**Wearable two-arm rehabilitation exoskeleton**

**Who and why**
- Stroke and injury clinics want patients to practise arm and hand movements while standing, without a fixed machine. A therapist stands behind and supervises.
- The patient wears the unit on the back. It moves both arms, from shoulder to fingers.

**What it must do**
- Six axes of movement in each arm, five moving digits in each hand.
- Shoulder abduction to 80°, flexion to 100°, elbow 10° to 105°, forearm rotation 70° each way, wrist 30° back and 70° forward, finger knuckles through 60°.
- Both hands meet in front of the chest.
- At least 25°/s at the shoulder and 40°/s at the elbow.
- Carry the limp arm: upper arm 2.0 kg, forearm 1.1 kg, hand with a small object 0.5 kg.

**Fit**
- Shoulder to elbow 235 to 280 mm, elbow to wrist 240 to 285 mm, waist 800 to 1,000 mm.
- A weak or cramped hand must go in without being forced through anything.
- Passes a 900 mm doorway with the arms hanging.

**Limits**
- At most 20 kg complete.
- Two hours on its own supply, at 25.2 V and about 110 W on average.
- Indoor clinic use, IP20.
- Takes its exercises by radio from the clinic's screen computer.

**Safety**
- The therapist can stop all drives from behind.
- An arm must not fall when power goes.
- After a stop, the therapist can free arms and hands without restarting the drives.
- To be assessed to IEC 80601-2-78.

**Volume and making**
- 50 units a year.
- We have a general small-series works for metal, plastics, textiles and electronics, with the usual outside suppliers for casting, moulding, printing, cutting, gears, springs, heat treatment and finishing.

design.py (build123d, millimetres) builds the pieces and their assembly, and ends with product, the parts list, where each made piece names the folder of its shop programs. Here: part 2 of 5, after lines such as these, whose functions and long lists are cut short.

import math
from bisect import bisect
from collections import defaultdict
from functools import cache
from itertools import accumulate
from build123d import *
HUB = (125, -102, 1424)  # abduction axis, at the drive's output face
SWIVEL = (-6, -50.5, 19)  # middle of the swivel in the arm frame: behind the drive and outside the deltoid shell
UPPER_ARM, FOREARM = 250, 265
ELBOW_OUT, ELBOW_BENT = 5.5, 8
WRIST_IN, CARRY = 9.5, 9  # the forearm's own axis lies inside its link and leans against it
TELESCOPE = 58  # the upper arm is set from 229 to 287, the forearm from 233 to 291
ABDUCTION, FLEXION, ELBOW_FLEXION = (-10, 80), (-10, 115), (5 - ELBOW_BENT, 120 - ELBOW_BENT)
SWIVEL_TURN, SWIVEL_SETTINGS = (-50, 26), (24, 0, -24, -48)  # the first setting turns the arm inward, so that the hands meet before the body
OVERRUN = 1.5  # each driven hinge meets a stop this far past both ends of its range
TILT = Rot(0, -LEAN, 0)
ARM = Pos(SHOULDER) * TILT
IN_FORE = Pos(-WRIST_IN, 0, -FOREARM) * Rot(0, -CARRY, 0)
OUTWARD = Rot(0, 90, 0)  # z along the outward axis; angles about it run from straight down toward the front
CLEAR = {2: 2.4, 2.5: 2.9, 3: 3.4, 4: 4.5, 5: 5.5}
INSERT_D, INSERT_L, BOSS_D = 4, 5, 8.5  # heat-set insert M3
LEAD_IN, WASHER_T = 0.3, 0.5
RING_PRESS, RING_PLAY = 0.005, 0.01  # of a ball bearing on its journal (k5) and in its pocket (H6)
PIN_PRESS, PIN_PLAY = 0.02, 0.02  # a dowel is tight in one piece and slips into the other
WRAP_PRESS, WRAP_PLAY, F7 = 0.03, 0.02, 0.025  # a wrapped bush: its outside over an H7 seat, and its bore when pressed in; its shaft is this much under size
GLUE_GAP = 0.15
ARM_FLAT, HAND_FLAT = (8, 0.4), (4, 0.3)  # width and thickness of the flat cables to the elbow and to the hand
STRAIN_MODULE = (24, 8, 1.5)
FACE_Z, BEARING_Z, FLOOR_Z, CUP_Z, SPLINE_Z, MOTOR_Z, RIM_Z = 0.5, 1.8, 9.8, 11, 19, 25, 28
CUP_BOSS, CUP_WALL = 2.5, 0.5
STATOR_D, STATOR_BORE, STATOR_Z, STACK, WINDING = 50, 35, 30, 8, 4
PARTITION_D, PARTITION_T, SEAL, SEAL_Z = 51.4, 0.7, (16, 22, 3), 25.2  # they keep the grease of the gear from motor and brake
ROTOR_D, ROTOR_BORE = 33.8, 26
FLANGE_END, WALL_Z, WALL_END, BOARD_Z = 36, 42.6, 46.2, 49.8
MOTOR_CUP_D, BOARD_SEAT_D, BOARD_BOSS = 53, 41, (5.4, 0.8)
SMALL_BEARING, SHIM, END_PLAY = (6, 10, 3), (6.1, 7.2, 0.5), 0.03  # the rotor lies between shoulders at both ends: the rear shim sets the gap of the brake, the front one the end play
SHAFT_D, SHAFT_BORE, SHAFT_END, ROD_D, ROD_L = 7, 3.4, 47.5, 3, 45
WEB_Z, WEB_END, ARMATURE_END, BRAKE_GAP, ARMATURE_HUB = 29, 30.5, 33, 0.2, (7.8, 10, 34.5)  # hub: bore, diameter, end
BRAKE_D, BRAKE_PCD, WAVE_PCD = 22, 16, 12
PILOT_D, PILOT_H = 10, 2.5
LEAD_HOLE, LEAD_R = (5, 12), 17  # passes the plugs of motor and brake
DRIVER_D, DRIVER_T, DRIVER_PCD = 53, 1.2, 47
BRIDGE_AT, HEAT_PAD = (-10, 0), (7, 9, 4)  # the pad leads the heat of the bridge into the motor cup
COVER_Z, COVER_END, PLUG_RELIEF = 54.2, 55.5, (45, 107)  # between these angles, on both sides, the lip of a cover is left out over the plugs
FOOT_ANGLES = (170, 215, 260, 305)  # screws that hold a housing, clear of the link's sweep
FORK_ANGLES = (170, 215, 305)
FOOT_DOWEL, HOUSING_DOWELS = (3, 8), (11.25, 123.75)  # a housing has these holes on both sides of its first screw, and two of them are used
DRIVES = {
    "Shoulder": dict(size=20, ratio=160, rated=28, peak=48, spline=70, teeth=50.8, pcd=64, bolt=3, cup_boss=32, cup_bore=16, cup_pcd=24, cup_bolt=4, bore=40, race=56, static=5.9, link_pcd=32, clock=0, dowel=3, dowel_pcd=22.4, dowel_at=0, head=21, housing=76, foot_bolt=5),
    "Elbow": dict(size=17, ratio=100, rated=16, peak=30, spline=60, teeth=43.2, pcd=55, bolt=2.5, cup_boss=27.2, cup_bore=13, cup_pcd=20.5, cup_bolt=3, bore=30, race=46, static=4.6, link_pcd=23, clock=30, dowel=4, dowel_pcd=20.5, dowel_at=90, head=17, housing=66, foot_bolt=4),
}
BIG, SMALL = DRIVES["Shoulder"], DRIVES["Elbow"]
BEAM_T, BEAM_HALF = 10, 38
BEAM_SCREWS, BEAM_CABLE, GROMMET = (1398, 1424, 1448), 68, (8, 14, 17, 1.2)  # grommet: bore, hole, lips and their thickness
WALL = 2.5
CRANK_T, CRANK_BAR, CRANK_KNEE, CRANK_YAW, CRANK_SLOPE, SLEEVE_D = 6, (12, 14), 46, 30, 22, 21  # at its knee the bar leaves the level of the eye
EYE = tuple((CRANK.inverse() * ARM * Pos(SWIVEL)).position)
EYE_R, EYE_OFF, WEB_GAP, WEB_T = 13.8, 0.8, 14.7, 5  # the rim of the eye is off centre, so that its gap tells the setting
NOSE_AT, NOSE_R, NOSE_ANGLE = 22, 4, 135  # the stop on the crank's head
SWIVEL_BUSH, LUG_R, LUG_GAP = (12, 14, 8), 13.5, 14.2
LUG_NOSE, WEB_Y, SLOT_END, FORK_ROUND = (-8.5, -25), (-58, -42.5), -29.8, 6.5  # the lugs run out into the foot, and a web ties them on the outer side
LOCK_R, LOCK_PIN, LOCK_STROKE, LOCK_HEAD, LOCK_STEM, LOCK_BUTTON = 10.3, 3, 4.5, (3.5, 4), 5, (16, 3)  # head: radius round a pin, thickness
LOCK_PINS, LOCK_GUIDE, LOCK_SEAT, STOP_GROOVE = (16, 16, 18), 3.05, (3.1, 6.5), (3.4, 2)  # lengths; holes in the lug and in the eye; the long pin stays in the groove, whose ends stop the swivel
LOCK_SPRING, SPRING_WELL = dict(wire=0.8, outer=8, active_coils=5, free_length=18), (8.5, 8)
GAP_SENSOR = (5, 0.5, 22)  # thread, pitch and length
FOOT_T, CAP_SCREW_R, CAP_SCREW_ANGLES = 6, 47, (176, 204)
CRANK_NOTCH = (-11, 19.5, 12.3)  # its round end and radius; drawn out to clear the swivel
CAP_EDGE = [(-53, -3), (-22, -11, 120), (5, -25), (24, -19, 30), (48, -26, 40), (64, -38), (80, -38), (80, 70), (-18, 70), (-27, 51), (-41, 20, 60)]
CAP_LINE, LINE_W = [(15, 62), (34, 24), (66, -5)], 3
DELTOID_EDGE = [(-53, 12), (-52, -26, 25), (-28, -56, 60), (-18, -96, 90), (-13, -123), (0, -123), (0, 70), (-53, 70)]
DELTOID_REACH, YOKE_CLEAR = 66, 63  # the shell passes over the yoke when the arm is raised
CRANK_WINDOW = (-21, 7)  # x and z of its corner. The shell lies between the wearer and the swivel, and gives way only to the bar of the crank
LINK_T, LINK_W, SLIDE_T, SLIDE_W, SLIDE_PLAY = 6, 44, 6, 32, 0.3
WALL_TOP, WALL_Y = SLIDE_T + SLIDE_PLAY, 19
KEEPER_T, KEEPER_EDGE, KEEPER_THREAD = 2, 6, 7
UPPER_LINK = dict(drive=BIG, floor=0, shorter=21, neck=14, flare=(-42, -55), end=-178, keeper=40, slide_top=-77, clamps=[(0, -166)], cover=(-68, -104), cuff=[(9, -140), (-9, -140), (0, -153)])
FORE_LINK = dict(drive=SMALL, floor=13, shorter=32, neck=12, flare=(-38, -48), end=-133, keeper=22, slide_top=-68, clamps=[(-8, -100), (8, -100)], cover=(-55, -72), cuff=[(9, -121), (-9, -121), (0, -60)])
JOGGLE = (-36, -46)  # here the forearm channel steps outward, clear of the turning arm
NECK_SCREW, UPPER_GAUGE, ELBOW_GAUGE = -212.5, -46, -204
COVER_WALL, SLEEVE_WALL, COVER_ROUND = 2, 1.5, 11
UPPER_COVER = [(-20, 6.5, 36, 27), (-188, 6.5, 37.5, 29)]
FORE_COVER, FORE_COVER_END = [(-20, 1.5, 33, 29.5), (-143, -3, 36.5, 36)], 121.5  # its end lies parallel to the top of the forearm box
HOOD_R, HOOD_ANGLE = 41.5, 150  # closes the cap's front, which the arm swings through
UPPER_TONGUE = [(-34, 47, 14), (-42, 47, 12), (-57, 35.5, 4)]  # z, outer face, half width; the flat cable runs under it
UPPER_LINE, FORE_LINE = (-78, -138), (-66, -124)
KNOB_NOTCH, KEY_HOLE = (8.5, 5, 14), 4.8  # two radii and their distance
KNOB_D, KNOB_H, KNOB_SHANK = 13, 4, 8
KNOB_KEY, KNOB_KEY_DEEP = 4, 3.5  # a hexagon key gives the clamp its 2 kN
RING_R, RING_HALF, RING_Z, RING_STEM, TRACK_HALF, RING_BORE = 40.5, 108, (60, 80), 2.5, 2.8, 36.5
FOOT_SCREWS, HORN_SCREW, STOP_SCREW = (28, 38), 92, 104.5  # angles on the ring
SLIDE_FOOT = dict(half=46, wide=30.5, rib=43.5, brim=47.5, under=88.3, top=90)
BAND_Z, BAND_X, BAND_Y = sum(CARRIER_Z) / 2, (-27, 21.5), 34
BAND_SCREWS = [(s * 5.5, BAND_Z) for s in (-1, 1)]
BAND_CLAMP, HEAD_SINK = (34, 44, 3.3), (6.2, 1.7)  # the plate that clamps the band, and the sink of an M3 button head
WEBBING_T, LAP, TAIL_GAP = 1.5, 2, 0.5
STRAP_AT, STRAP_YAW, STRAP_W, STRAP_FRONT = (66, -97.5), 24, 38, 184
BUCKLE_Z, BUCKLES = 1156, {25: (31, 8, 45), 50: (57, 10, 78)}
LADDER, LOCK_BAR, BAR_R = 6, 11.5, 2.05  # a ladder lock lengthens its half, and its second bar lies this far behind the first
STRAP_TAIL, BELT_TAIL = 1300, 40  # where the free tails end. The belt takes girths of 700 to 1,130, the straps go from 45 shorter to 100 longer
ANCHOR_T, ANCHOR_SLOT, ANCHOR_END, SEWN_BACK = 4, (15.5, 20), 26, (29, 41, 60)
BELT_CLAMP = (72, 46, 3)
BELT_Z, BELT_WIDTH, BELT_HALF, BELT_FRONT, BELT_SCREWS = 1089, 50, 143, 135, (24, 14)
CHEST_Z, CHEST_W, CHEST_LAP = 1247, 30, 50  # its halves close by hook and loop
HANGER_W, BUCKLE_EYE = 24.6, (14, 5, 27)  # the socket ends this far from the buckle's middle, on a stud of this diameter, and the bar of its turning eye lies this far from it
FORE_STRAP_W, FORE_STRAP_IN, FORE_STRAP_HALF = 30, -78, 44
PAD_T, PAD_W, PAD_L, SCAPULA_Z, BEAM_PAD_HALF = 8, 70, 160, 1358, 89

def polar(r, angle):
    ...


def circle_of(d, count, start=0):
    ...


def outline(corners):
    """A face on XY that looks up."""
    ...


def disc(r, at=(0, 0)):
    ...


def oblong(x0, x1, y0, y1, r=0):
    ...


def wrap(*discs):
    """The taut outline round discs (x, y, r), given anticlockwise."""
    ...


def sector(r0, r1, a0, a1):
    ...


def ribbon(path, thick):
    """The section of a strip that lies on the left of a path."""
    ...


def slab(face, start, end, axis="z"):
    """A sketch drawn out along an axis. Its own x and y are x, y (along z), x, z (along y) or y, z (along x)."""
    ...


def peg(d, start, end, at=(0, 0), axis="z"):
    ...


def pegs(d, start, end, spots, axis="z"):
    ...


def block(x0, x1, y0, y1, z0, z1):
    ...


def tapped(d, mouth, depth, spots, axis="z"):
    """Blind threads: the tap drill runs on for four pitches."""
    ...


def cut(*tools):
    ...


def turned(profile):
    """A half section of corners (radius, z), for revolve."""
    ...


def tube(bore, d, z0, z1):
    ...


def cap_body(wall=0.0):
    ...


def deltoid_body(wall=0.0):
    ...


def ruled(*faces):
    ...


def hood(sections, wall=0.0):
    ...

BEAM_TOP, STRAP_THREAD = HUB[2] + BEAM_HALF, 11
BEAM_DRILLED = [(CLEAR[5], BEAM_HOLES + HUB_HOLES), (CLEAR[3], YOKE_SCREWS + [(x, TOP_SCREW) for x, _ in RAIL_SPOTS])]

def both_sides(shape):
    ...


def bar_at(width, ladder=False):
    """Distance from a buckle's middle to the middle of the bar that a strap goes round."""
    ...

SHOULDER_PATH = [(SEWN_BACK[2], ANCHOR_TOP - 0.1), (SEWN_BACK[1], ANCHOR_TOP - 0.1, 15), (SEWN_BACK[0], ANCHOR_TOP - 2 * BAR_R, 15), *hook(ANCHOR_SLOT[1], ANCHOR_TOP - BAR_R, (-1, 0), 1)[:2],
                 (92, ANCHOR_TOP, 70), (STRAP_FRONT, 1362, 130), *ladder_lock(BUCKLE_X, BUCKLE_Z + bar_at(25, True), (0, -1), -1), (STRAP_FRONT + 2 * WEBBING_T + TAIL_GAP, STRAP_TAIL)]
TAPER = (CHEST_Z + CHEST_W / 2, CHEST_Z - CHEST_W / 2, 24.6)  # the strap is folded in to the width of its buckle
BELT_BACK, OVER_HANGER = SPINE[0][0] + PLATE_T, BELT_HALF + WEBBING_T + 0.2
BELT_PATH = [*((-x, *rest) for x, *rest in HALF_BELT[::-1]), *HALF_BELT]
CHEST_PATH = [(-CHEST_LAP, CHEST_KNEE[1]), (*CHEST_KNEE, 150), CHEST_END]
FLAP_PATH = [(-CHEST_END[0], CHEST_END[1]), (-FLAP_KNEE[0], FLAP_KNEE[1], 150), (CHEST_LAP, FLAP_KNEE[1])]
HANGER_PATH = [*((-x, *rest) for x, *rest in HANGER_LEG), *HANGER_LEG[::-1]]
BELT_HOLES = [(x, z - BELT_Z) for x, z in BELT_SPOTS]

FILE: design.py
def band_path(palm, back, half, palm_r, back_r):
    """Round the arm. The hook-and-loop lap runs across the side of the palm and round both its corners."""
    layer = WEBBING_T + 0.1
    end = palm + palm_r + layer + LAP
    return [(end, half + layer), (palm, half + layer, palm_r + layer), (palm, -half, palm_r), (back, -half, back_r), (back, half, back_r), (palm + layer, half, palm_r), (palm + layer, layer - half, palm_r - layer), (end, layer - half)]


FORE_STRAP_PATH = band_path(FORE_STRAP_IN, -LINK_T, FORE_STRAP_HALF, 35, 32)
BAND_PATH = band_path(*BAND_X, BAND_Y, 25, 16)


@cache
def make_shoulder_strap():
    """Sewn back on itself round its anchor."""
    wide, narrow, width = TAPER
    with BuildPart() as strap:
        add(slab(ribbon(SHOULDER_PATH, WEBBING_T), -STRAP_W / 2, STRAP_W / 2))
        cut([slab(outline([(wide, s * STRAP_W / 2), (narrow, s * width / 2), (1150, s * width / 2), (1150, s * STRAP_W), (wide, s * STRAP_W)]), 150, 200, "x") for s in (-1, 1)])
        cut([block(STRAP_FRONT + WEBBING_T + 0.05, 200, narrow - 1, STRAP_TAIL + 1, s * width / 2, s * STRAP_W) for s in (-1, 1)])
    return strap.part


@cache
def make_strap_anchor():
    half = STRAP_W / 2 + 0.5
    with BuildPart() as anchor:
        extrude(wrap((2, -7, 7), (ANCHOR_SLOT[0] + 1, -half, 5), (ANCHOR_END - 3, -half - 2, 3), (ANCHOR_END - 3, half + 2, 3), (ANCHOR_SLOT[0] + 1, half, 5), (2, 7, 7), (0, 0, 7)), ANCHOR_T)
        cut(peg(CLEAR[5], 0, ANCHOR_T), slab(oblong(*ANCHOR_SLOT, -half, half, 0.4), 0, ANCHOR_T))
    return anchor.part


@cache
def make_belt():
    with BuildPart() as belt:
        add(slab(ribbon(BELT_PATH, WEBBING_T), -BELT_WIDTH / 2, BELT_WIDTH / 2))
        cut(pegs(CLEAR[4], BELT_BACK - 1, BELT_BACK + 3, BELT_HOLES, "y"))
    return belt.part


def belt_plate(thick, hole):
    with BuildPart() as plate:
        extrude(oblong(-BELT_CLAMP[0] / 2, BELT_CLAMP[0] / 2, -BELT_CLAMP[1] / 2, BELT_CLAMP[1] / 2, 6), thick)
        cut(pegs(hole, 0, thick, BELT_HOLES))
    return plate.part


@cache
def make_belt_clamp():
    return belt_plate(BELT_CLAMP[2], CLEAR[4])


@cache
def make_lumbar_pad():
    return belt_plate(PAD_T, 8.5)


@cache
def make_chest_strap(flap):
    with BuildPart() as strap:
        add(slab(ribbon(FLAP_PATH if flap else CHEST_PATH, WEBBING_T), -CHEST_W / 2, CHEST_W / 2))
    return strap.part


@cache
def make_forearm_strap():
    with BuildPart() as strap:
        add(slab(ribbon(FORE_STRAP_PATH, WEBBING_T), -FORE_STRAP_W / 2, FORE_STRAP_W / 2))
    return strap.part


@cache
def make_wrist_band():
    with BuildPart() as band:
        add(slab(ribbon(BAND_PATH, WEBBING_T), -BELT_WIDTH / 2, BELT_WIDTH / 2))
        cut(pegs(CLEAR[3], BAND_X[1] - 3, BAND_X[1] + 1, [(y, 0) for y, _ in BAND_SCREWS], "x"))
    return band.part


@cache
def make_band_clamp():
    """Squeezes the band against the liner over its whole back; the screw heads lie below its face."""
    (wide, long, thick), spots = BAND_CLAMP, [(0, y) for y, _ in BAND_SCREWS]
    with BuildPart() as plate:
        extrude(oblong(-long / 2, long / 2, -wide / 2, wide / 2, 6), thick)
        fillet(plate.edges().group_by(Axis.Z)[-1], 2)
        cut(pegs(CLEAR[3], 0, thick, spots), pegs(HEAD_SINK[0], thick - HEAD_SINK[1], thick, spots))
    return plate.part


@cache
def make_buckle_hanger():
    """One straight loop over the bar of the buckle's eye. Its legs lie on both faces of the belt, and are sewn through it with a crossed box."""
    with BuildPart() as loop:
        add(slab(ribbon(HANGER_PATH, WEBBING_T), -HANGER_W / 2, HANGER_W / 2))
    return loop.part


def buckle_end(width, way, ladder):
    """The wearer is on the side of +z."""
    wide, thick, long = BUCKLES[width]
    bar, end = bar_at(width, ladder), long / 2 + LADDER * ladder
    frame = slab(oblong(*sorted((way * end, 0.1 * way - long / 8)), -wide / 2, wide / 2, 3), -thick / 2, thick / 2) - block(way * (bar - 4.2), way * (end + 1), -width / 2 - 0.3, width / 2 + 0.3, -thick, thick)
    lock = slab(oblong(*sorted((way * (end - 3), way * (end - 0.5))), -thick / 2, BAR_R - WEBBING_T - 0.1, 0.5), 1 - wide / 2, wide / 2 - 1, "y")
    return frame + [peg(4, 1 - wide / 2, wide / 2 - 1, (way * bar, 0), "y"), *[lock] * ladder]


@cache
def make_buckle_socket(width, ladder):
    """Without a ladder lock it ends in the stud of a turning eye."""
    (wide, thick, long), (end, stud, _) = BUCKLES[width], BUCKLE_EYE
    with BuildPart() as socket:
        add(buckle_end(width, 1, True) if ladder else [slab(oblong(0.1 - long / 8, end, -wide / 2, wide / 2, 3), -thick / 2, thick / 2), peg(stud, end, end + 5.2, axis="x"), peg(stud + 2, end + 5.2, end + 6.5, axis="x")])
        cut(block(-long / 8, long / 4, 2.5 - wide / 2, wide / 2 - 2.5, 1.5 - thick / 2, thick / 2 - 1.5), block(0, long / 5, -wide, wide, 1.5 - thick / 2, thick / 2 - 1.5))
    return socket.part


@cache
def make_buckle_eye():
    (wide, thick, _), (end, stud, bar) = BUCKLES[25], BUCKLE_EYE
    with BuildPart() as eye:
        add(slab(oblong(end + 0.2, bar + 2, -wide / 2, wide / 2, 3), -thick / 2, thick / 2))
        cut(block(end + 5.2, bar + 3, -HANGER_W / 2 - 0.5, HANGER_W / 2 + 0.5, -thick, thick), peg(stud + 0.1, end, bar, axis="x"))
        add(peg(4, 1 - wide / 2, wide / 2 - 1, (bar, 0), "y"))
    return eye.part


@cache
def make_buckle_plug(width):
    wide, thick, long = BUCKLES[width]
    edge = wide / 2 - 2.7
    with BuildPart() as plug:
        add(buckle_end(width, -1, True))
        add([slab(outline([(-long / 6, s * edge), (0.1, s * edge), (0.1, s * wide / 2), (long / 5.5, s * (edge - 1)), (-long / 6, s * (edge - 3))]), 1.6 - thick / 2, thick / 2 - 1.6) for s in (-1, 1)])
    return plug.part


@cache
def make_beam_pad():
    """The screw heads lie in its holes, the arms' cables in its notches."""
    lip = GROMMET[2] / 2 + 0.5
    with BuildPart() as pad:
        extrude(oblong(-BEAM_PAD_HALF, BEAM_PAD_HALF, HUB[2] - BEAM_HALF + 1, BEAM_TOP - 1, 8), PAD_T)
        cut(*(pegs(2 * d - 0.4, 0, PAD_T, [at for at in spots if abs(at[0]) < BEAM_CABLE]) for d, spots in BEAM_DRILLED), both_sides(slab(wrap((BEAM_CABLE, HUB[2], lip), (BEAM_PAD_HALF + 5, HUB[2], 4)), 0, PAD_T)))
    return pad.part


@cache
def make_back_pad():
    with BuildPart() as pad:
        extrude(oblong(-PAD_W / 2, PAD_W / 2, -PAD_L / 2, PAD_L / 2, 12), PAD_T)
    return pad.part


@cache
def make_scapula_pad():
    with BuildPart() as pad:
        extrude(oblong(-PAD_W / 2, PAD_W / 2, -22, 22, 12), PAD_T)
    return pad.part


# ======== Joint drives: one family in two sizes

def race_radii(size):
    """Outer radius of the output bearing's inner ring, and inner radius of its outer ring."""
    middle = (size["bore"] + size["race"]) / 4
    return middle - 0.25, middle + 0.25


def bolt_spots(size):
    return circle_of(size["pcd"], 8, 22.5)


def housing_dowels(size):
    return [polar(size["pcd"] / 2, s * a) for a in HOUSING_DOWELS for s in (-1, 1)]


def foot_dowels(size):
    """In a fork or a slide."""
    return [polar(size["pcd"] / 2, FOOT_ANGLES[0] + a) for a in HOUSING_DOWELS]


def counterbore(size):
    """Diameter and depth of the sink for a through bolt."""
    return 2 * size["bolt"], size["bolt"] + 3.2


def housing_profile(size):
    lip, race, bore, out, c = race_radii(size)[1] + 0.3, size["race"] / 2, size["spline"] / 2, size["housing"] / 2, LEAD_IN
    return [(lip, FACE_Z), (out - 2 * c, FACE_Z), (out, FACE_Z + 2 * c), (out, RIM_Z - c), (out - c, RIM_Z), (bore + c, RIM_Z), (bore, RIM_Z - c), (bore, FLOOR_Z), (race + c, FLOOR_Z), (race, FLOOR_Z - c), (race, BEARING_Z), (lip, BEARING_Z)]


@cache
def make_drive_housing(kind):
    size = DRIVES[kind]
    sink, deep = counterbore(size)
    with BuildPart() as housing:
        revolve(turned(housing_profile(size)), Axis.Z)  # H7 for the circular spline; here and on the flange, the bearing's seat is faced to the measured width of its ring
        cut(pegs(CLEAR[size["bolt"]], 0, FLOOR_Z, bolt_spots(size)), pegs(sink, 0, FACE_Z + deep, bolt_spots(size)), pegs(size["foot_bolt"], 0, FLOOR_Z, circle_of(size["pcd"], 8)))
        cut(pegs(FOOT_DOWEL[0] - PIN_PRESS, 0, FLOOR_Z, housing_dowels(size)))
    return housing.part


def spacer_profile(size):
    nose, room, out, c = race_radii(size)[1] + 0.8, size["teeth"] / 2 + 0.8, size["spline"] / 2 - 0.05, 0.6
    return [(nose, FLOOR_Z), (out - c, FLOOR_Z), (out, FLOOR_Z + c), (out, SPLINE_Z), (room, SPLINE_Z), (room, FLOOR_Z + 0.8 + room - nose), (nose, FLOOR_Z + 0.8)]


@cache
def make_spline_spacer(kind):
    size = DRIVES[kind]
    with BuildPart() as spacer:
        revolve(turned(spacer_profile(size)), Axis.Z)
        cut(pegs(CLEAR[size["bolt"]], FLOOR_Z, SPLINE_Z, bolt_spots(size)))
    return spacer.part


FRONT_BEARING_Z = CUP_Z + CUP_BOSS - SMALL_BEARING[2]
POCKET_Z, POCKET_RELIEF = FRONT_BEARING_Z - END_PLAY, (SMALL_BEARING[1] - 1.4, 0.5)  # only the outer ring meets its floor


def flange_profile(size):
    head, seat, spigot, pilot, top, c = size["bore"] / 2 + 2.2, size["bore"] / 2, size["cup_bore"] / 2 - 0.01, PILOT_D / 2 - 0.01, CUP_Z + CUP_BOSS, LEAD_IN
    pocket, relief, floor, rod = (SMALL_BEARING[1] + RING_PLAY) / 2, POCKET_RELIEF[0] / 2, POCKET_Z - POCKET_RELIEF[1], (ROD_D - PIN_PRESS) / 2
    return [(rod, -PILOT_H), (pilot - c, -PILOT_H), (pilot, c - PILOT_H), (pilot, 0), (head, 0), (head, BEARING_Z), (seat, BEARING_Z), (seat, FLOOR_Z - c), (seat - c, FLOOR_Z), (spigot, FLOOR_Z),
            (spigot, top - c), (spigot - c, top), (pocket + c, top), (pocket, top - c), (pocket, POCKET_Z), (relief, POCKET_Z), (relief, floor), (rod, floor)]


def link_dowels(size, turn=0):
    return circle_of(size["dowel_pcd"], 2, size["dowel_at"] + turn)


def link_spots(size, turn=0):
    """Six screws, less those whose place a dowel takes."""
    return [at for at in circle_of(size["link_pcd"], 6, size["clock"] + turn) if all(math.dist(at, pin) > size["dowel"] for pin in link_dowels(size, turn))]


def cup_spots(size):
    return circle_of(size["cup_pcd"], 6, 30 + size["clock"])


@cache
def make_output_flange(kind):
    size = DRIVES[kind]
    with BuildPart() as flange:
        revolve(turned(flange_profile(size)), Axis.Z)
        cut(pegs(4, 0, FLOOR_Z, link_spots(size)), pegs(size["cup_bolt"], 0, FLOOR_Z, cup_spots(size)), pegs(size["dowel"] - PIN_PRESS, 0, FLOOR_Z, link_dowels(size)))
    return flange.part


@cache
def make_bearing_clamp(kind):
    size = DRIVES[kind]
    with BuildPart() as clamp:
        extrude(disc(race_radii(size)[0] - 0.3), CUP_Z - FLOOR_Z)
        Hole(size["cup_bore"] / 2 + 0.4)
        with Locations(cup_spots(size)):
            Hole(size["cup_bolt"] / 2 + 0.2)
        with Locations(link_dowels(size)):
            Hole(size["dowel"] / 2 + 0.1)
    return clamp.part


def motor_cup_profile(size):
    spigot, out, seat, c = size["spline"] / 2 - 0.005, MOTOR_CUP_D / 2, STATOR_D / 2 + 0.025, LEAD_IN
    pocket, pocket_end, ledge, recess = (SMALL_BEARING[1] + RING_PLAY) / 2, WALL_Z + SMALL_BEARING[2], STATOR_Z + STACK, PARTITION_D / 2 + 0.015
    return [(recess, MOTOR_Z), (spigot - c, MOTOR_Z), (spigot, MOTOR_Z + c), (spigot, FLANGE_END), (out, FLANGE_END), (out, BOARD_Z), (BOARD_SEAT_D / 2, BOARD_Z), (BOARD_SEAT_D / 2, WALL_END), (pocket - 0.7, WALL_END),
            (pocket - 0.7, pocket_end), (pocket, pocket_end), (pocket, WALL_Z + c), (pocket + c, WALL_Z), (seat - 0.8, WALL_Z), (seat - 0.8, ledge), (seat, ledge), (seat, MOTOR_Z + PARTITION_T), (recess, MOTOR_Z + PARTITION_T)]


BRAKE_SPOTS, WAVE_SPOTS, DRIVER_SPOTS = circle_of(BRAKE_PCD, 3), circle_of(WAVE_PCD, 3), circle_of(DRIVER_PCD, 3)
LEAD_WAY = wrap(*((-LEAD_R, s * (LEAD_HOLE[1] - LEAD_HOLE[0]) / 2, LEAD_HOLE[0] / 2) for s in (-1, 1)))
BRAKE_SINK, BOLT_THREAD, BOARD_THREAD = (4.2, 2.1), 7.5, 4.4


@cache
def make_motor_cup(kind):
    size = DRIVES[kind]
    with BuildPart() as cup:
        revolve(turned(motor_cup_profile(size)), Axis.Z)
        cut(slab((disc(MOTOR_CUP_D) - [disc(BOARD_BOSS[0] / 2, at) for at in DRIVER_SPOTS]).face(), BOARD_Z - BOARD_BOSS[1], BOARD_Z))
        cut(tapped(size["bolt"], MOTOR_Z, BOLT_THREAD, bolt_spots(size)), tapped(2, BOARD_Z, -BOARD_THREAD, DRIVER_SPOTS))
        cut(pegs(CLEAR[2], WALL_Z, WALL_END, BRAKE_SPOTS), pegs(BRAKE_SINK[0], WALL_END - BRAKE_SINK[1], WALL_END, BRAKE_SPOTS), slab(LEAD_WAY, WALL_Z, WALL_END))
    return cup.part


SEAL_END = SEAL_Z + SEAL[2]
PARTITION_PROFILE = [(SEAL[1] / 2 + LEAD_IN, MOTOR_Z), (PARTITION_D / 2, MOTOR_Z), (PARTITION_D / 2, MOTOR_Z + PARTITION_T), (SEAL[1] / 2 + 2, MOTOR_Z + PARTITION_T), (SEAL[1] / 2 + 2, SEAL_END + 0.5),
                     (SEAL[1] / 2 - 1, SEAL_END + 0.5), (SEAL[1] / 2 - 1, SEAL_END), (SEAL[1] / 2, SEAL_END), (SEAL[1] / 2, MOTOR_Z + LEAD_IN)]
ROTOR_Z = (STATOR_Z, STATOR_Z + STACK)
ROTOR_CUP_PROFILE = [(SHAFT_D / 2, MOTOR_Z), (SEAL[0] / 2 - LEAD_IN, MOTOR_Z), (SEAL[0] / 2, MOTOR_Z + 2 * LEAD_IN), (SEAL[0] / 2, WEB_Z), (14.5, WEB_Z), (14.5, ROTOR_Z[0]), (ROTOR_BORE / 2 - 0.02, ROTOR_Z[0]), (ROTOR_BORE / 2 - 0.02, ROTOR_Z[1] - LEAD_IN),
                     (ROTOR_BORE / 2 - 0.02 - LEAD_IN, ROTOR_Z[1]), (BRAKE_D / 2 + 0.6, ROTOR_Z[1]), (BRAKE_D / 2 + 0.6, WEB_END), (SHAFT_D / 2 + LEAD_IN, WEB_END), (SHAFT_D / 2, WEB_END - LEAD_IN)]
JOURNAL, WAVE_SEAT, CUP_SEAT, ARMATURE_SEAT, SHIM_Z = (SMALL_BEARING[0] + RING_PRESS) / 2, SHAFT_D / 2 - 0.005, SHAFT_D / 2 + 0.015, ARMATURE_HUB[0] / 2 + 0.01, WALL_Z - SHIM[2]
ROTOR_SHAFT_PROFILE = [(SHAFT_BORE / 2, FRONT_BEARING_Z), (JOURNAL - LEAD_IN, FRONT_BEARING_Z), (JOURNAL, FRONT_BEARING_Z + LEAD_IN), (JOURNAL, CUP_Z + CUP_BOSS + SHIM[2]), (WAVE_SEAT, CUP_Z + CUP_BOSS + SHIM[2]),
                       (WAVE_SEAT, MOTOR_Z), (CUP_SEAT, MOTOR_Z + 0.5), (CUP_SEAT, WEB_END), (ARMATURE_SEAT, WEB_END), (ARMATURE_SEAT, ARMATURE_HUB[2]), (SHIM[1] / 2, ARMATURE_HUB[2] + 1),
                       (SHIM[1] / 2, SHIM_Z), (JOURNAL, SHIM_Z), (JOURNAL, SHAFT_END - LEAD_IN), (JOURNAL - LEAD_IN, SHAFT_END), (SHAFT_BORE / 2, SHAFT_END)]


@cache
def make_partition():
    with BuildPart() as wall:
        revolve(turned(PARTITION_PROFILE), Axis.Z)
    return wall.part


@cache
def make_shaft_seal():
    lip, out, low = SEAL[0] / 2, SEAL[1] / 2, SEAL_Z
    with BuildPart() as seal:
        revolve(turned([(out - 0.8, low), (out, low), (out, SEAL_END), (lip + 0.6, SEAL_END), (lip, low + 1), (lip + 0.7, low + 0.4), (lip + 1.2, SEAL_END - 0.8), (out - 0.8, SEAL_END - 0.8)]), Axis.Z)
    return seal.part


@cache
def make_rotor_cup():
    with BuildPart() as cup:
        revolve(turned(ROTOR_CUP_PROFILE), Axis.Z)
        cut(pegs(2, MOTOR_Z, WEB_END, WAVE_SPOTS))
    return cup.part


@cache
def make_rotor_shaft():
    with BuildPart() as shaft:
        revolve(turned(ROTOR_SHAFT_PROFILE), Axis.Z)
    return shaft.part


@cache
def make_ring(bore, d, z0, z1):
    """A plain ring or disc among the bought parts."""
    with BuildPart() as ring:
        revolve(turned(tube(bore, d, z0, z1)), Axis.Z)
    return ring.part


def make_wrapped_bush(bore, d, long):
    return make_ring(bore + WRAP_PLAY, d + WRAP_PRESS, 0, long)


@cache
def make_race(bore, d, width, outer):
    """One ring of a bought bearing, standing on z = 0."""
    split, c = bore / 2 + (d - bore) * (0.25 if d > 30 else 0.16), min(0.3, (d - bore) / 20)
    inside, outside = (split + 0.04, d / 2) if outer else (bore / 2, split)
    with BuildPart() as ring:
        revolve(turned([(inside, 0, c * (not outer)), (outside, 0, c * outer), (outside, width, c * outer), (inside, width, c * (not outer))]), Axis.Z)
    return ring.part


@cache
def make_circular_spline(kind):
    size = DRIVES[kind]
    with BuildPart() as ring:
        revolve(turned(tube(size["teeth"] + 0.1, size["spline"] - 0.01, SPLINE_Z, MOTOR_Z)), Axis.Z)
        cut(pegs(CLEAR[size["bolt"]], SPLINE_Z, MOTOR_Z, bolt_spots(size)))
    return ring.part


@cache
def make_flexspline(kind):
    size = DRIVES[kind]
    r, bore, boss, low, t = size["teeth"] / 2 - 0.1, size["cup_bore"] / 2, size["cup_boss"] / 2, CUP_Z + 0.4, CUP_WALL
    with BuildPart() as cup:
        revolve(turned([(bore, CUP_Z), (boss, CUP_Z), (boss, low), (r - 2, low), (r, low + 2), (r, MOTOR_Z - 0.4), (r - t, MOTOR_Z - 0.4), (r - t, low + 2.2), (r - 2.2, low + t), (boss, low + t), (boss, CUP_Z + CUP_BOSS), (bore, CUP_Z + CUP_BOSS)]), Axis.Z)
        cut(pegs(CLEAR[size["cup_bolt"]], CUP_Z, SPLINE_Z, cup_spots(size)), pegs(size["dowel"] + PIN_PLAY, CUP_Z, SPLINE_Z, link_dowels(size)))
    return cup.part


@cache
def make_wave_generator(kind):
    r = DRIVES[kind]["teeth"] / 2 - CUP_WALL - 0.2
    with BuildPart() as plug:
        revolve(turned([(SHAFT_D / 2, SPLINE_Z), (r, SPLINE_Z), (r, MOTOR_Z - 0.4), (r - 1.2, MOTOR_Z - 0.4), (r - 1.2, MOTOR_Z - 2), (r - 4, MOTOR_Z - 2), (r - 4, MOTOR_Z - 0.4), (10, MOTOR_Z - 0.4), (10, MOTOR_Z), (SHAFT_D / 2, MOTOR_Z)]), Axis.Z)
        cut(pegs(CLEAR[2], SPLINE_Z, MOTOR_Z, WAVE_SPOTS))
    return plug.part

@cache
def make_stator():
    bore, out, top = STATOR_BORE / 2, STATOR_D / 2, STATOR_Z + STACK
    a, b = bore + 1.3, out - 1.6
    with BuildPart() as stator:
        revolve(turned([(bore, STATOR_Z), (a, STATOR_Z), (a, STATOR_Z - WINDING, 1.5), (b, STATOR_Z - WINDING, 1.5), (b, STATOR_Z), (out, STATOR_Z), (out, top), (b, top), (b, top + WINDING, 1.5), (a, top + WINDING, 1.5), (a, top), (bore, top)]), Axis.Z)
        with Locations((0, 0, STATOR_Z + STACK / 2)), PolarLocations(bore, 18):
            Box(2.4, 1.2, STACK, mode=Mode.SUBTRACT)  # slot mouths
    return stator.part


@cache
def make_brake_magnet():
    with BuildPart() as magnet:
        revolve(turned(tube(8.6, BRAKE_D, ARMATURE_END + BRAKE_GAP, WALL_Z)), Axis.Z)
        cut(pegs(2, WALL_Z - 6, WALL_Z, BRAKE_SPOTS), peg(ARMATURE_HUB[1] + 0.8, ARMATURE_END, ARMATURE_HUB[2] + 1))
    return magnet.part


@cache
def make_brake_armature():
    """The plate hangs from the flange of its hub by a diaphragm spring, and jumps the gap."""
    (bore, hub, end), flange, plate = ARMATURE_HUB, WEB_END + 0.8, ARMATURE_END - 1.3
    with BuildPart() as armature:
        revolve(turned([(bore / 2, WEB_END), (8, WEB_END), (8, flange), (hub / 2, flange), (hub / 2, end), (bore / 2, end)]), Axis.Z)
        revolve(turned([(7, flange), (8, flange), (10.5, plate), (9.5, plate)]), Axis.Z)
        revolve(turned(tube(hub + 0.8, BRAKE_D, plate, ARMATURE_END)), Axis.Z)
    return armature.part


@cache
def make_heat_pad():
    with BuildPart() as pad:
        add(slab(oblong(-HEAT_PAD[0] / 2, HEAT_PAD[0] / 2, -HEAT_PAD[1] / 2, HEAT_PAD[1] / 2), WALL_END, WALL_END + HEAT_PAD[2]))  # the board squeezes it by a tenth
    return pad.part


@cache
def make_driver_board():
    with BuildPart() as board:
        extrude(disc(DRIVER_D / 2), DRIVER_T)
        with PolarLocations(DRIVER_PCD / 2, 3):
            Hole(1.1)
    return board.part


@cache
def make_strain_module():
    with BuildPart() as module:
        extrude(oblong(-STRAIN_MODULE[1] / 2, STRAIN_MODULE[1] / 2, -STRAIN_MODULE[0] / 2, STRAIN_MODULE[0] / 2, 1), STRAIN_MODULE[2])
    return module.part


HUB_D, HUB_FROM, HUB_ROUND, HUB_CAP_D, ELBOW_CAP_D = 80.4, 8, 9, 55, 57
CAP_SEAT, COVER_SCREW_Z = COVER_Z + 0.9, BOARD_Z + DRIVER_T + 2


def end_cover(d, start, edge, cap):
    """The cup over a drive's motor end; its three posts hold the driver board down."""
    inner, r = d / 2 - 1.9, cap / 2 + 1
    shell = Solid.revolve(turned([(inner, start), (d / 2, start), (d / 2, CAP_SEAT + 0.6, edge), (r, CAP_SEAT + 0.6), (r, COVER_Z), (r - 2.2, COVER_Z), (r - 2.2, COVER_Z - 1.1), (inner, COVER_Z - 1.1, max(edge - 2, 1))]), 360, Axis.Z)
    posts = [Rot(0, 0, a) * slab(wrap((DRIVER_PCD / 2, 0, 2.7), (r - 1, 0, 2.7)), BOARD_Z + DRIVER_T, COVER_SCREW_Z + 0.2) for a in (0, 120, 240)]
    reliefs = [slab(sector(r - 3, r + 1, *sorted(s * a for a in PLUG_RELIEF)), BOARD_Z, COVER_Z) for s in (-1, 1)]
    return shell.fuse(*posts).cut(*reliefs, *pegs(CLEAR[2], BOARD_Z, COVER_Z, DRIVER_SPOTS), *pegs(4.2, COVER_SCREW_Z - 0.8, COVER_END, DRIVER_SPOTS))


@cache
def make_hub_cover():
    with BuildPart() as cover:
        add(end_cover(HUB_D, HUB_FROM, HUB_ROUND, HUB_CAP_D))
        cut(slab(oblong(-3.5, 3.5, 0, 43, 2.5), -50, -30, "x"))  # cable way
    return cover.part


@cache
def make_end_cap(d):
    with BuildPart() as cap:
        revolve(turned([(0, COVER_END - 0.2), (d / 2 - 2.4, COVER_END - 0.2), (d / 2 - 1.2, COVER_Z), (d / 2 + 0.3, COVER_Z), (d / 2 + 0.3, COVER_END - 0.3), (d / 2 - 2.6, COVER_END + 1.3), (0, COVER_END + 1.3)]), Axis.Z)
    return cap.part


# ======== Shoulder

def about_axis(face, start, end):
    """A sketch whose angles run from straight down toward the front, drawn out along the outward axis."""
    return OUTWARD * slab(face, start, end)


def crank_level(x):
    return EYE[2] + (CRANK_KNEE - x) * math.tan(math.radians(CRANK_SLOPE))


def crank_side():
    """The crank seen from behind: the bar's two edges run out into the round head, which has a nose."""
    half, root, end, r = CRANK_BAR[1] / 2, 34, EYE[0] + LUG_R + 2, BIG["head"]
    over, under = (root, crank_level(root) + half), (root, crank_level(root) - half)
    touch = lambda p, side: math.degrees(math.atan2(p[1], p[0]) + side * math.acos(r / math.hypot(*p)))
    first, last, flank = touch(over, 1), touch(under, -1) + 360, math.degrees(math.acos((r - NOSE_R) / NOSE_AT))
    corner = lambda a, b: (*polar(r / math.cos(math.radians(b - a) / 2), (a + b) / 2), r - 0.001)
    head = [corner(first, NOSE_ANGLE - flank), (*polar(r / math.cos(math.radians(flank)), NOSE_ANGLE), NOSE_R), corner(NOSE_ANGLE + flank, last)]
    return outline([*head, (*under, 12), (CRANK_KNEE, EYE[2] - half, 8), (end, EYE[2] - half), (end, EYE[2] + half), (CRANK_KNEE, EYE[2] + half, 8), (*over, 12)])


def at_eye(r, angle):
    x, y = polar(r, angle)
    return EYE[0] + x, EYE[1] + y


def crank_plan():
    """The crank seen along the swivel."""
    wide, r = CRANK_BAR[0], BIG["head"] + 1
    way, across, eye = Vector(polar(1, CRANK_YAW)), Vector(polar(1, CRANK_YAW + 90)), Vector(EYE[:2])
    on_bar = lambda side, y: (lambda p: (p.X + (y - p.Y) * way.X / way.Y, y))(eye + across * (side * wide / 2))
    bar = outline([(-r, 0), (*on_bar(-1, 0), wide), on_bar(-1, EYE[1] - 6), on_bar(1, EYE[1] + 4), (*on_bar(1, wide), wide), (r + 8, wide, 6), (r, CRANK_T, 6.5), (-r, CRANK_T)])
    face = (bar + disc(EYE_R, at_eye(EYE_OFF, sum(SWIVEL_TURN) / 2 - 90))).face()
    return face.fillet_2d(6.5, face.vertices().sort_by_distance(eye - way * EYE_R)[:2])


CRANK_CLOCK = 30
LOCK_ANGLES = (90, 210, 330)
LOCK_SPOTS, LOCK_HEAD_SPOTS = [polar(LOCK_R, a) for a in LOCK_ANGLES], circle_of(2 * LOCK_R, len(LOCK_ANGLES))
LOCK_HOLES = [at_eye(LOCK_R, a + setting) for a in LOCK_ANGLES for setting in SWIVEL_SETTINGS]
PIN_R, EYE_TOP = (SWIVEL_BUSH[0] - F7) / 2, EYE[2] + CRANK_BAR[1] / 2
EYE_BORE = round(2 * PIN_R - F7, 2)  # grips the swivel's pin


def stop_groove():
    r, spare = STOP_GROOVE[0] / 2, math.degrees((STOP_GROOVE[0] - LOCK_PIN) / 2 / LOCK_R)
    ends = LOCK_ANGLES[-1] + SWIVEL_TURN[0] + spare, LOCK_ANGLES[-1] + SWIVEL_TURN[1] - spare
    return Pos(EYE[:2]) * (sector(LOCK_R - r, LOCK_R + r, *ends) + [disc(r, polar(LOCK_R, a)) for a in ends]).face()


def countersinks(d, z, spots):
    return [Pos(x, y, z - LEAD_IN) * Solid.make_cone(d / 2, d / 2 + LEAD_IN, LEAD_IN) for x, y in spots]


@cache
def make_crank():
    with BuildPart() as crank:
        add(slab(crank_side(), 0, EYE[1] + LUG_R + 2, "y"))
        add(slab(crank_plan(), -60, 30), mode=Mode.INTERSECT)
        cut(peg(PILOT_D, 0, CRANK_T, axis="y"), pegs(CLEAR[4], 0, CRANK_T + 1, link_spots(BIG, CRANK_CLOCK), "y"), pegs(BIG["dowel"] + PIN_PLAY, 0, CRANK_T + 1, link_dowels(BIG, CRANK_CLOCK), "y"))
        cut(peg(EYE_BORE, -60, 0, EYE[:2]), pegs(LOCK_SEAT[0], EYE_TOP - LOCK_SEAT[1], EYE_TOP, LOCK_HOLES), slab(stop_groove(), EYE_TOP - STOP_GROOVE[1], EYE_TOP))
        cut(countersinks(LOCK_SEAT[0], EYE_TOP, LOCK_HOLES[:-len(SWIVEL_SETTINGS)]), countersinks(EYE_BORE, EYE_TOP, [EYE[:2]]))
    return crank.part


def crank_line():
    """A frame on the bar's middle line at its knee, z toward the hub."""
    return Pos(CRANK_KNEE, CRANK_BAR[0] / 2, EYE[2]) * Rot(0, CRANK_SLOPE - 90, 0)


@cache
def make_crank_sleeve():
    """The round skin of the crank; the arm's cable lies in its open front."""
    with BuildPart() as sleeve:
        add(crank_line() * peg(SLEEVE_D, -4, 34))
        cut(slab(Face(crank_side().outer_wire().offset_2d(0.1)), -5, 50, "y") & slab((Face(crank_plan().outer_wire().offset_2d(0.1)) + [Pos(-0.1, y) * crank_plan() for y in (5, 10, 15)]).face(), -60, 30))
        cut(peg(HUB_D + 1.5, -30, 0.1, axis="y"), peg(2 * BIG["head"] + 10, -1, 40, axis="y"), block(0, 80, -20, -3, -60, 0))
    return sleeve.part


CAP_SPOTS = [polar(CAP_SCREW_R, a) for a in CAP_SCREW_ANGLES]
LUG_HALF = LUG_GAP / 2 + SWIVEL_BUSH[2]
FOOT_X = (FACE_Z - FOOT_T, FACE_Z)


def foot_outline(link, span, extra):
    """A foot on a drive's housing, round the head of the link that swings beside it. Its two ends stop that link's neck."""
    size, (low, high) = link["drive"], (span[0] - OVERRUN, span[1] + OVERRUN)
    out = size["housing"] / 2
    face = sector(size["head"], out, high, 360 + low) + extra
    face = (face - disc(size["head"] + 2) - [Rot(0, 0, a) * oblong(0, 2 * out, -link["neck"], link["neck"]) for a in (low, high)]).face()
    tips = [polar(out, a + way * math.degrees(math.asin(link["neck"] / out))) for a, way in ((low, -1), (high, 1))]
    return face.fillet_2d(1, [face.vertices().sort_by_distance(Vector(tip))[0] for tip in tips])


def fork_foot():
    """With the root of both lugs. A notch under the lower lug makes room for the button of the lock."""
    (_, y, z), first = SWIVEL, polar(BIG["pcd"] / 2, FOOT_ANGLES[0])
    top, under, notch = -z - LUG_HALF, LUG_HALF - z, y + LOCK_BUTTON[0] / 2 + 0.5
    root = outline([(top, y - LUG_R), (under, y - LUG_R), (under, notch), (under + FORK_ROUND, notch), (under + FORK_ROUND, LUG_NOSE[1]), (top, LUG_NOSE[1])])
    face = foot_outline(UPPER_LINK, FLEXION, [wrap((*first, 6), (*CAP_SPOTS[0], 4.5), (*CAP_SPOTS[1], 4.5), (top + 5, SLOT_END - 2, 4)), root])
    face = (face - wrap(*((under + FORK_ROUND, at, FORK_ROUND) for at in (y, notch)))).face()
    return face.fillet_2d(FORK_ROUND, [face.vertices().sort_by_distance(Vector(at))[0] for at in (Vector(first) * 1.2, (top, SLOT_END - 2))])


def lug_plan():
    (x, y, _), back = SWIVEL, FOOT_X[1]
    nose, web = wrap((x, y, LUG_R), (x + 6, LUG_NOSE[1], 6 + x - LUG_NOSE[0])), wrap((x, y, LUG_R), *((x + WEB_GAP + WEB_T - 1, at, 1) for at in (WEB_Y[0] + 1, y + LUG_R - 1)))
    return ((nose + web) & outline([(-30, -70), (30, -70), (30, WEB_Y[1]), (back, WEB_Y[1]), (back, LUG_NOSE[1]), (-30, LUG_NOSE[1])])).face()


def eye_slot():
    return outline([(-80, SWIVEL[2] - LUG_GAP / 2), (SLOT_END, SWIVEL[2] - LUG_GAP / 2, FORK_ROUND), (SLOT_END, SWIVEL[2] + LUG_GAP / 2, FORK_ROUND), (-80, SWIVEL[2] + LUG_GAP / 2)])


@cache
def make_fork():
    x, y, z = SWIVEL
    with BuildPart() as fork:
        add(about_axis(fork_foot(), *FOOT_X))
        cut(block(-30, 30, -70, y, z - LUG_HALF, z + LUG_HALF))
        add(slab(lug_plan(), z - LUG_HALF, z + LUG_HALF))
        cut(slab(eye_slot(), x - LUG_R - 1, x + WEB_GAP, "x"), peg(SWIVEL_BUSH[1], z - LUG_HALF, z + LUG_HALF, (x, y)))  # H7
        cut(pegs(LOCK_GUIDE, z, z + LUG_HALF, [(x + u, y + v) for u, v in LOCK_SPOTS]), peg(GAP_SENSOR[0], x, x + WEB_GAP + WEB_T, (y, z), "x"))
        cut([about_axis(disc((FOOT_DOWEL[0] + PIN_PLAY) / 2, at), *FOOT_X) for at in foot_dowels(BIG)])
        cut([about_axis(disc(CLEAR[BIG["foot_bolt"]] / 2, polar(BIG["pcd"] / 2, a)), *FOOT_X) for a in FORK_ANGLES], [about_axis(disc(CLEAR[3] / 2, at), *FOOT_X) for at in CAP_SPOTS])
    return fork.part


PIN_BORE = LOCK_STEM + 0.2
SPRING_SEAT, BUTTON_SEAT, LOCK_TOP = SPRING_WELL[1] - LUG_HALF, -LUG_HALF - LOCK_STROKE, LUG_HALF + LOCK_HEAD[1]
SWIVEL_PIN_PROFILE = [(SPRING_WELL[0] / 2, 0.2 - LUG_HALF), (PIN_R - 0.5, 0.2 - LUG_HALF), (PIN_R, 0.7 - LUG_HALF), (PIN_R, LUG_HALF - 0.7), (PIN_R - 0.5, LUG_HALF - 0.2), (PIN_BORE / 2, LUG_HALF - 0.2), (PIN_BORE / 2, SPRING_SEAT), (SPRING_WELL[0] / 2, SPRING_SEAT)]
LOCK_BUTTON_PROFILE = [(0, BUTTON_SEAT - LOCK_BUTTON[1]), (LOCK_BUTTON[0] / 2 - 1, BUTTON_SEAT - LOCK_BUTTON[1]), (LOCK_BUTTON[0] / 2, BUTTON_SEAT - LOCK_BUTTON[1] + 1), (LOCK_BUTTON[0] / 2, BUTTON_SEAT),
                       (LOCK_STEM / 2, BUTTON_SEAT), (LOCK_STEM / 2, LUG_HALF), (0, LUG_HALF)]
LOCK_THREAD = 6


@cache
def make_swivel_pin():
    with BuildPart() as pin:
        revolve(turned(SWIVEL_PIN_PROFILE), Axis.Z)
    return pin.part


def lock_head_outline():
    return wrap(*((*at, LOCK_HEAD[0]) for at in LOCK_HEAD_SPOTS))


@cache
def make_lock_head():
    """Carries three pins, which slide in the upper lug and drop into the eye."""
    with BuildPart() as head:
        add(slab(lock_head_outline(), LUG_HALF, LOCK_TOP))
        cut(peg(CLEAR[3], LUG_HALF, LOCK_TOP), pegs(LOCK_PIN - PIN_PRESS, LUG_HALF, LOCK_TOP, LOCK_HEAD_SPOTS))
    return head.part


@cache
def make_lock_button():
    """It lies between deltoid shell and cap, where only a finger reaches it. Pushed up with 11 to 19 N, it lifts the pins out of the eye. Under the arm's weight they bind, so that it frees only an arm that is held."""
    with BuildPart() as button:
        revolve(turned(LOCK_BUTTON_PROFILE), Axis.Z)
        cut(tapped(3, LUG_HALF, -LOCK_THREAD, [(0, 0)]))
    return button.part


@cache
def make_lock_spring():
    with BuildPart() as spring:
        revolve(turned(tube(LOCK_SPRING["outer"] - 2 * LOCK_SPRING["wire"], LOCK_SPRING["outer"], 0, SPRING_SEAT - BUTTON_SEAT)), Axis.Z)
    return spring.part


def sweep_of(half, start, end, reach=110):
    """All that a link of that half width passes over between two angles."""
    return (sector(1, reach, start, end) + [Rot(0, 0, a) * oblong(0, reach, -half, half) for a in (start, end)]).face()


def cap_openings():
    arm = about_axis(sweep_of(UPPER_COVER[0][3] + 2, 0, FLEXION[1] + OVERRUN), -70, UPPER_COVER[0][2] + 2)
    return [TILT * arm, TILT * slab(wrap((-80, *CRANK_NOTCH[1:]), CRANK_NOTCH), -80, SWIVEL[1], "y")]


CAP_LEAD = (0, 2)  # y and z at which the lead of the light strip passes through the cap


def cap_line(grow):
    (a, b, c), r = CAP_LINE, LINE_W / 2 + grow
    arc = Edge.make_three_point_arc(a, b, c)
    centre = arc.arc_center
    return slab((disc(arc.radius + r, (centre.X, centre.Y)) - disc(arc.radius - r, (centre.X, centre.Y))).face(), -80, 80, "y")


@cache
def make_shoulder_cap():
    with BuildPart() as cap:
        add(cap_body())
        cut(cap_body(WALL))
        add([TILT * about_axis(wrap((*polar(CAP_SCREW_R, a), BOSS_D / 2), (*polar(64, a), BOSS_D / 2)), FACE_Z, 12) & cap_body(WALL / 2) for a in CAP_SCREW_ANGLES])
        add(slab(outline(CAP_EDGE), -80, 80, "y"), mode=Mode.INTERSECT)
        cut(*cap_openings(), cap_line(GLUE_GAP) - cap_body(1.1), peg(2, 50, 70, CAP_LEAD, "x"), [TILT * about_axis(disc(INSERT_D / 2, at), FACE_Z, FACE_Z + INSERT_L + 3) for at in CAP_SPOTS])
    return cap.part


@cache
def make_cap_light_strip():
    with BuildPart() as guide:
        add(cap_line(0.05) & cap_body(-0.7))
        cut(cap_body(1.0), cap_openings()[0])
    return guide.part


DELTOID_SEAT = FOOT_X[0] - 4.5


@cache
def make_deltoid_shell():
    hub = (ARM.inverse() * Pos(HUB)).position
    with BuildPart() as shell:
        add(deltoid_body())
        add([about_axis(disc(4.5, at), -24, FOOT_X[0]) for at in CAP_SPOTS])
        cut(deltoid_body(WALL))
        add(slab(outline(DELTOID_EDGE), -70, 70, "y"), mode=Mode.INTERSECT)
        cut(slab((oblong(-18, 80, -140, 10, 8) - disc(DELTOID_REACH)).face(), -70, 0, "x"), slab(oblong(-70, CRANK_WINDOW[0], CRANK_WINDOW[1], 70, 6), -70, -30, "y"), peg(2 * YOKE_CLEAR, -30, 70, (hub.X, hub.Z), "y"))
        cut([about_axis(disc(CLEAR[3] / 2, at), -30, 0) for at in CAP_SPOTS], [about_axis(disc(3.1, at), -40, DELTOID_SEAT) for at in CAP_SPOTS])
    return shell.part


# ======== Telescoping links

def keeper_z(link):
    return link["end"] + link["keeper"] / 2


def keeper_spots(link):
    return [(s * WALL_Y, keeper_z(link) + t * (link["keeper"] / 2 - KEEPER_EDGE)) for s in (-1, 1) for t in (-1, 1)]


def cover_spots(link):
    return [(s * WALL_Y, z) for s in (-1, 1) for z in link["cover"]]


def on_head(spots):
    """From a drive's flange to y and z of its link."""
    return [(y, -x) for x, y in spots]


def setting_range(link):
    return -link["shorter"], TELESCOPE - link["shorter"]


def channel_outline(link):
    neck, (a, b), half = link["neck"], link["flare"], LINK_W / 2
    shank = outline([(-neck, 0), (-neck, a, 8), (-half, b, 8), (-half, link["end"], 2), (half, link["end"], 2), (half, b, 8), (neck, a, 8), (neck, 0)])
    face = (shank + disc(link["drive"]["head"])).face()
    return face.fillet_2d(6.5, [v for v in face.vertices() if abs(abs(v.X) - neck) < 1e-6 and a + 5 < v.Y < 0])


def channel(link):
    groove, size, floor = (SLIDE_W + SLIDE_PLAY) / 2, link["drive"], link["floor"]
    top = floor + WALL_TOP
    with BuildPart() as part:
        add(slab(channel_outline(link), -LINK_T, top, "x"))
        cut(block(floor, top, -groove, groove, link["end"], 0), block(floor, top, -30, 30, link["flare"][1], 30))
        if floor:
            cut(block(0, top, -30, 30, JOGGLE[0], 30), block(-LINK_T, floor - LINK_T, -30, 30, link["end"], JOGGLE[1]))
        cut(peg(PILOT_D, -LINK_T, 0, axis="x"), pegs(CLEAR[4], -LINK_T, 0, on_head(link_spots(size)), "x"), pegs(size["dowel"] + PIN_PLAY, -LINK_T, 0, on_head(link_dowels(size)), "x"))
        cut(pegs(CLEAR[3], -LINK_T, top, cover_spots(link), "x"), pegs(3, -LINK_T, floor, link["cuff"], "x"), pegs(5, -LINK_T, floor, link["clamps"], "x"), tapped(3, top, -KEEPER_THREAD, keeper_spots(link), "x"))
    return part.part


@cache
def make_upper_channel():
    return channel(UPPER_LINK)


@cache
def make_forearm_channel():
    return channel(FORE_LINK)


def slot_outlines(link):
    """The clamp screws run in these slots, and stop at their ends."""
    r, (low, high) = CLEAR[5] / 2, setting_range(link)
    return [wrap((y, z + low + r - 2.55, r), (y, z + high - r + 2.55, r)) for y, z in link["clamps"]]


SLIDE_FLAT = Pos(SLIDE_T / 2, 0, -UPPER_ARM) * OUTWARD  # the upper slide lies flat on the laser, its origin on the elbow's axis
SLIDE_HOLES = [(polar(SMALL["pcd"] / 2, a), CLEAR[4]) for a in FOOT_ANGLES] + [((-UPPER_ARM - NECK_SCREW, 0), CLEAR[3])]


def upper_slide_outline():
    half, top = SLIDE_W / 2, -UPPER_ARM - UPPER_LINK["slide_top"]
    bar = outline([(top, -half, 3), (-44, -half, 12), (-14, -29), (-14, half), (top, half, 3)])
    return (foot_outline(FORE_LINK, [end + ELBOW_BENT for end in ELBOW_FLEXION], [bar]) - Pos(-UPPER_ARM, 0) * Rot(0, 0, 90) * slot_outlines(UPPER_LINK)[0]).face()


@cache
def make_upper_slide():
    with BuildPart() as slide:
        add(slab(upper_slide_outline(), -SLIDE_T / 2, SLIDE_T / 2))
        cut([peg(d, -SLIDE_T, SLIDE_T, at) for at, d in SLIDE_HOLES], pegs(FOOT_DOWEL[0] + PIN_PLAY, -SLIDE_T, SLIDE_T, foot_dowels(SMALL)))
    return slide.part


def in_fore(x, z):
    p = (IN_FORE * Pos(x, 0, z)).position
    return p.X, p.Z


FOOT_SPOTS, HORN_SPOTS, STOP_SPOTS = ([polar(RING_R, s * a) for a in angles for s in (-1, 1)] for angles in (FOOT_SCREWS, [HORN_SCREW], [STOP_SCREW]))
FOOT_BLANK = (23, SLIDE_FOOT["brim"] + 1)


def slide_foot(outer):
    return (sector(RING_BORE, outer, -SLIDE_FOOT["half"], SLIDE_FOOT["half"]) & oblong(0, 60, -SLIDE_FOOT["wide"], SLIDE_FOOT["wide"])).face()


def forearm_slide_side(blade=True):
    """The blank of the foot, with or without the blade that stands on it."""
    (inner, outer), floor, top, high = FOOT_BLANK, FORE_LINK["floor"], FORE_LINK["slide_top"], SLIDE_FOOT["top"]
    x, z = in_fore(0, high)
    root = lambda at: (at, z + (at - x) * math.tan(math.radians(CARRY)), 4.2)
    foot = [in_fore(inner, high), in_fore(inner, RING_Z[1]), in_fore(outer, RING_Z[1]), in_fore(outer, high)]
    return outline([(floor, top), root(floor), *foot, root(floor + SLIDE_T), (floor + SLIDE_T, top)] if blade else foot)


@cache
def make_forearm_slide():
    half, (low, under, top) = SLIDE_W / 2, (RING_Z[1], SLIDE_FOOT["under"], SLIDE_FOOT["top"])
    spare = lambda outer: [slab(face, low - 1, under if outer == "rib" else top + 4) for face in (oblong(0, 60, -40, 40) - slide_foot(SLIDE_FOOT[outer])).faces()]
    with BuildPart() as slide:
        add([slab(forearm_slide_side(), -half, half, "y"), slab(forearm_slide_side(False), -SLIDE_FOOT["wide"], SLIDE_FOOT["wide"], "y")])
        cut([IN_FORE * waste for waste in spare("brim")], [IN_FORE * waste for waste in spare("rib")])
        cut([slab(slot, 0, 30, "x") for slot in slot_outlines(FORE_LINK)], [IN_FORE * hole for hole in pegs(CLEAR[2.5], low, top + 1, FOOT_SPOTS)])
    return slide.part


@cache
def make_keeper(upper):
    link = UPPER_LINK if upper else FORE_LINK
    with BuildPart() as keeper:
        extrude(oblong(-link["keeper"] / 2, link["keeper"] / 2, -LINK_W / 2 - 0.5, LINK_W / 2 + 0.5, 2), KEEPER_T)
        with GridLocations(link["keeper"] - 2 * KEEPER_EDGE, 2 * WALL_Y, 2, 2):
            Hole(CLEAR[3] / 2)
        if upper:
            cut(peg(KNOB_SHANK + 1, 0, KEEPER_T, (keeper_z(link) - KNOB_Z, 0)))
    return keeper.part


KNOB_Z = UPPER_LINK["clamps"][0][1]
KNOB_FROM = UPPER_COVER[1][2] + 0.8 - SLIDE_T
KNOB_TOP = KNOB_FROM + KNOB_H
CLAMP_KNOB_PROFILE = [(0, -11.5), (2, -11.5), (2.5, -11), (2.5, 0), (KNOB_SHANK / 2, 0), (KNOB_SHANK / 2, KNOB_FROM), (KNOB_D / 2, KNOB_FROM), (KNOB_D / 2, KNOB_TOP - 0.5), (KNOB_D / 2 - 0.5, KNOB_TOP), (0, KNOB_TOP)]


@cache
def make_clamp_knob():
    with BuildPart() as knob:
        revolve(turned(CLAMP_KNOB_PROFILE), Axis.Z)
        cut(slab(outline(circle_of(KNOB_KEY / math.cos(math.pi / 6), 6)), KNOB_TOP - KNOB_KEY_DEEP, KNOB_TOP), peg(KNOB_KEY, KNOB_TOP - KNOB_KEY_DEEP - 1, KNOB_TOP))
    return knob.part


# ======== Arm covers and cuffs

def cover_line(ends, grow):
    r = LINE_W / 2 + grow
    return slab(wrap((0, ends[0], r), (0, ends[1], r)), 20, 50, "x")


SADDLES = {"upper": (29, 3, -72), "elbow": (27, 9, -186), "forearm": (28.5, 1, -52), "neck": (27, 20, -140)}  # where the flat cables are held


def saddle(name):
    """A slit post on the inside of a cover. The flat cable is pressed into it, so that no pull reaches a plug."""
    (x, y, z), half = SADDLES[name], (ARM_FLAT if name in ("upper", "elbow") else HAND_FLAT)[0] / 2
    return slab((oblong(x - half - 0.6, 45, y - 2.1, y + 2.1) - oblong(x - half - 1, x + half + 0.2, y - 0.5, y + 0.5)).face(), z - 2, z + 2)


def cover_posts(link, sections):
    top = link["floor"] + WALL_TOP
    return [slab(oblong(*sorted((y - math.copysign(4, y), math.copysign(40, y))), z - 4, z + 4), top, top + 10, "x") & hood(sections, COVER_WALL / 2) + block(0, 20, -23, 23, -200, 0) for y, z in cover_spots(link)]


@cache
def make_upper_cover():
    _, inner, outer, half = UPPER_COVER[0]
    wide, narrow, long = KNOB_NOTCH
    tongue = lambda wall: ruled(*(Pos(0, 0, z + wall) * outline([(24, wall - y), (x - wall, wall - y, 3 - wall), (x - wall, y - wall, 3 - wall), (24, y - wall)]) for z, x, y in UPPER_TONGUE))
    with BuildPart() as cover:
        add([hood(UPPER_COVER), tongue(0)])
        add(about_axis(sector(HOOD_R - 2, HOOD_R, 30, HOOD_ANGLE), inner, outer - 4))
        cut(hood(UPPER_COVER, COVER_WALL), tongue(SLEEVE_WALL), about_axis(disc(HOOD_R - 2), 0, 50), Pos(0, 0, UPPER_LINK["shorter"] - UPPER_ARM) * crook(1))
        add([*cover_posts(UPPER_LINK, UPPER_COVER), saddle("upper") & hood(UPPER_COVER, COVER_WALL / 2)])
        cut(pegs(INSERT_D, WALL_TOP, WALL_TOP + INSERT_L + 2, cover_spots(UPPER_LINK), "x"), cover_line(UPPER_LINE, GLUE_GAP), slab(wrap((0, KNOB_Z, wide), (0, KNOB_Z + long, narrow)), 20, 50, "x"))
    return cover.part


def light_strip(ends, sections):
    with BuildPart() as guide:
        add(cover_line(ends, 0.07) & Pos(0.5, 0, 0) * hood(sections))
        cut(hood(sections, COVER_WALL))
    return guide.part


@cache
def make_upper_light_strip():
    return light_strip(UPPER_LINE, UPPER_COVER)


@cache
def make_forearm_light_strip():
    return light_strip(FORE_LINE, FORE_COVER)


def crook(sign):
    """What each link gives up at the front of the elbow, so that it bends to the end of its range."""
    return slab(outline([(0, 0), (60, 0), (60, sign * 60 / math.tan(math.radians(28.5)))]), -20, 60, "x")


ELBOW_CLOCK = FOOT_ANGLES[0]
ELBOW_DRIVE = Pos(ELBOW_OUT, 0, -UPPER_ARM) * OUTWARD * Rot(0, 0, ELBOW_CLOCK)
ARM_CLOCK_Z, CLOCK_Z = (FLANGE_END + 0.5 + flat[0] / 2 for flat in (ARM_FLAT, HAND_FLAT))  # the lanes in which the flat cables are wound round the motor cups, like the spring of a clock
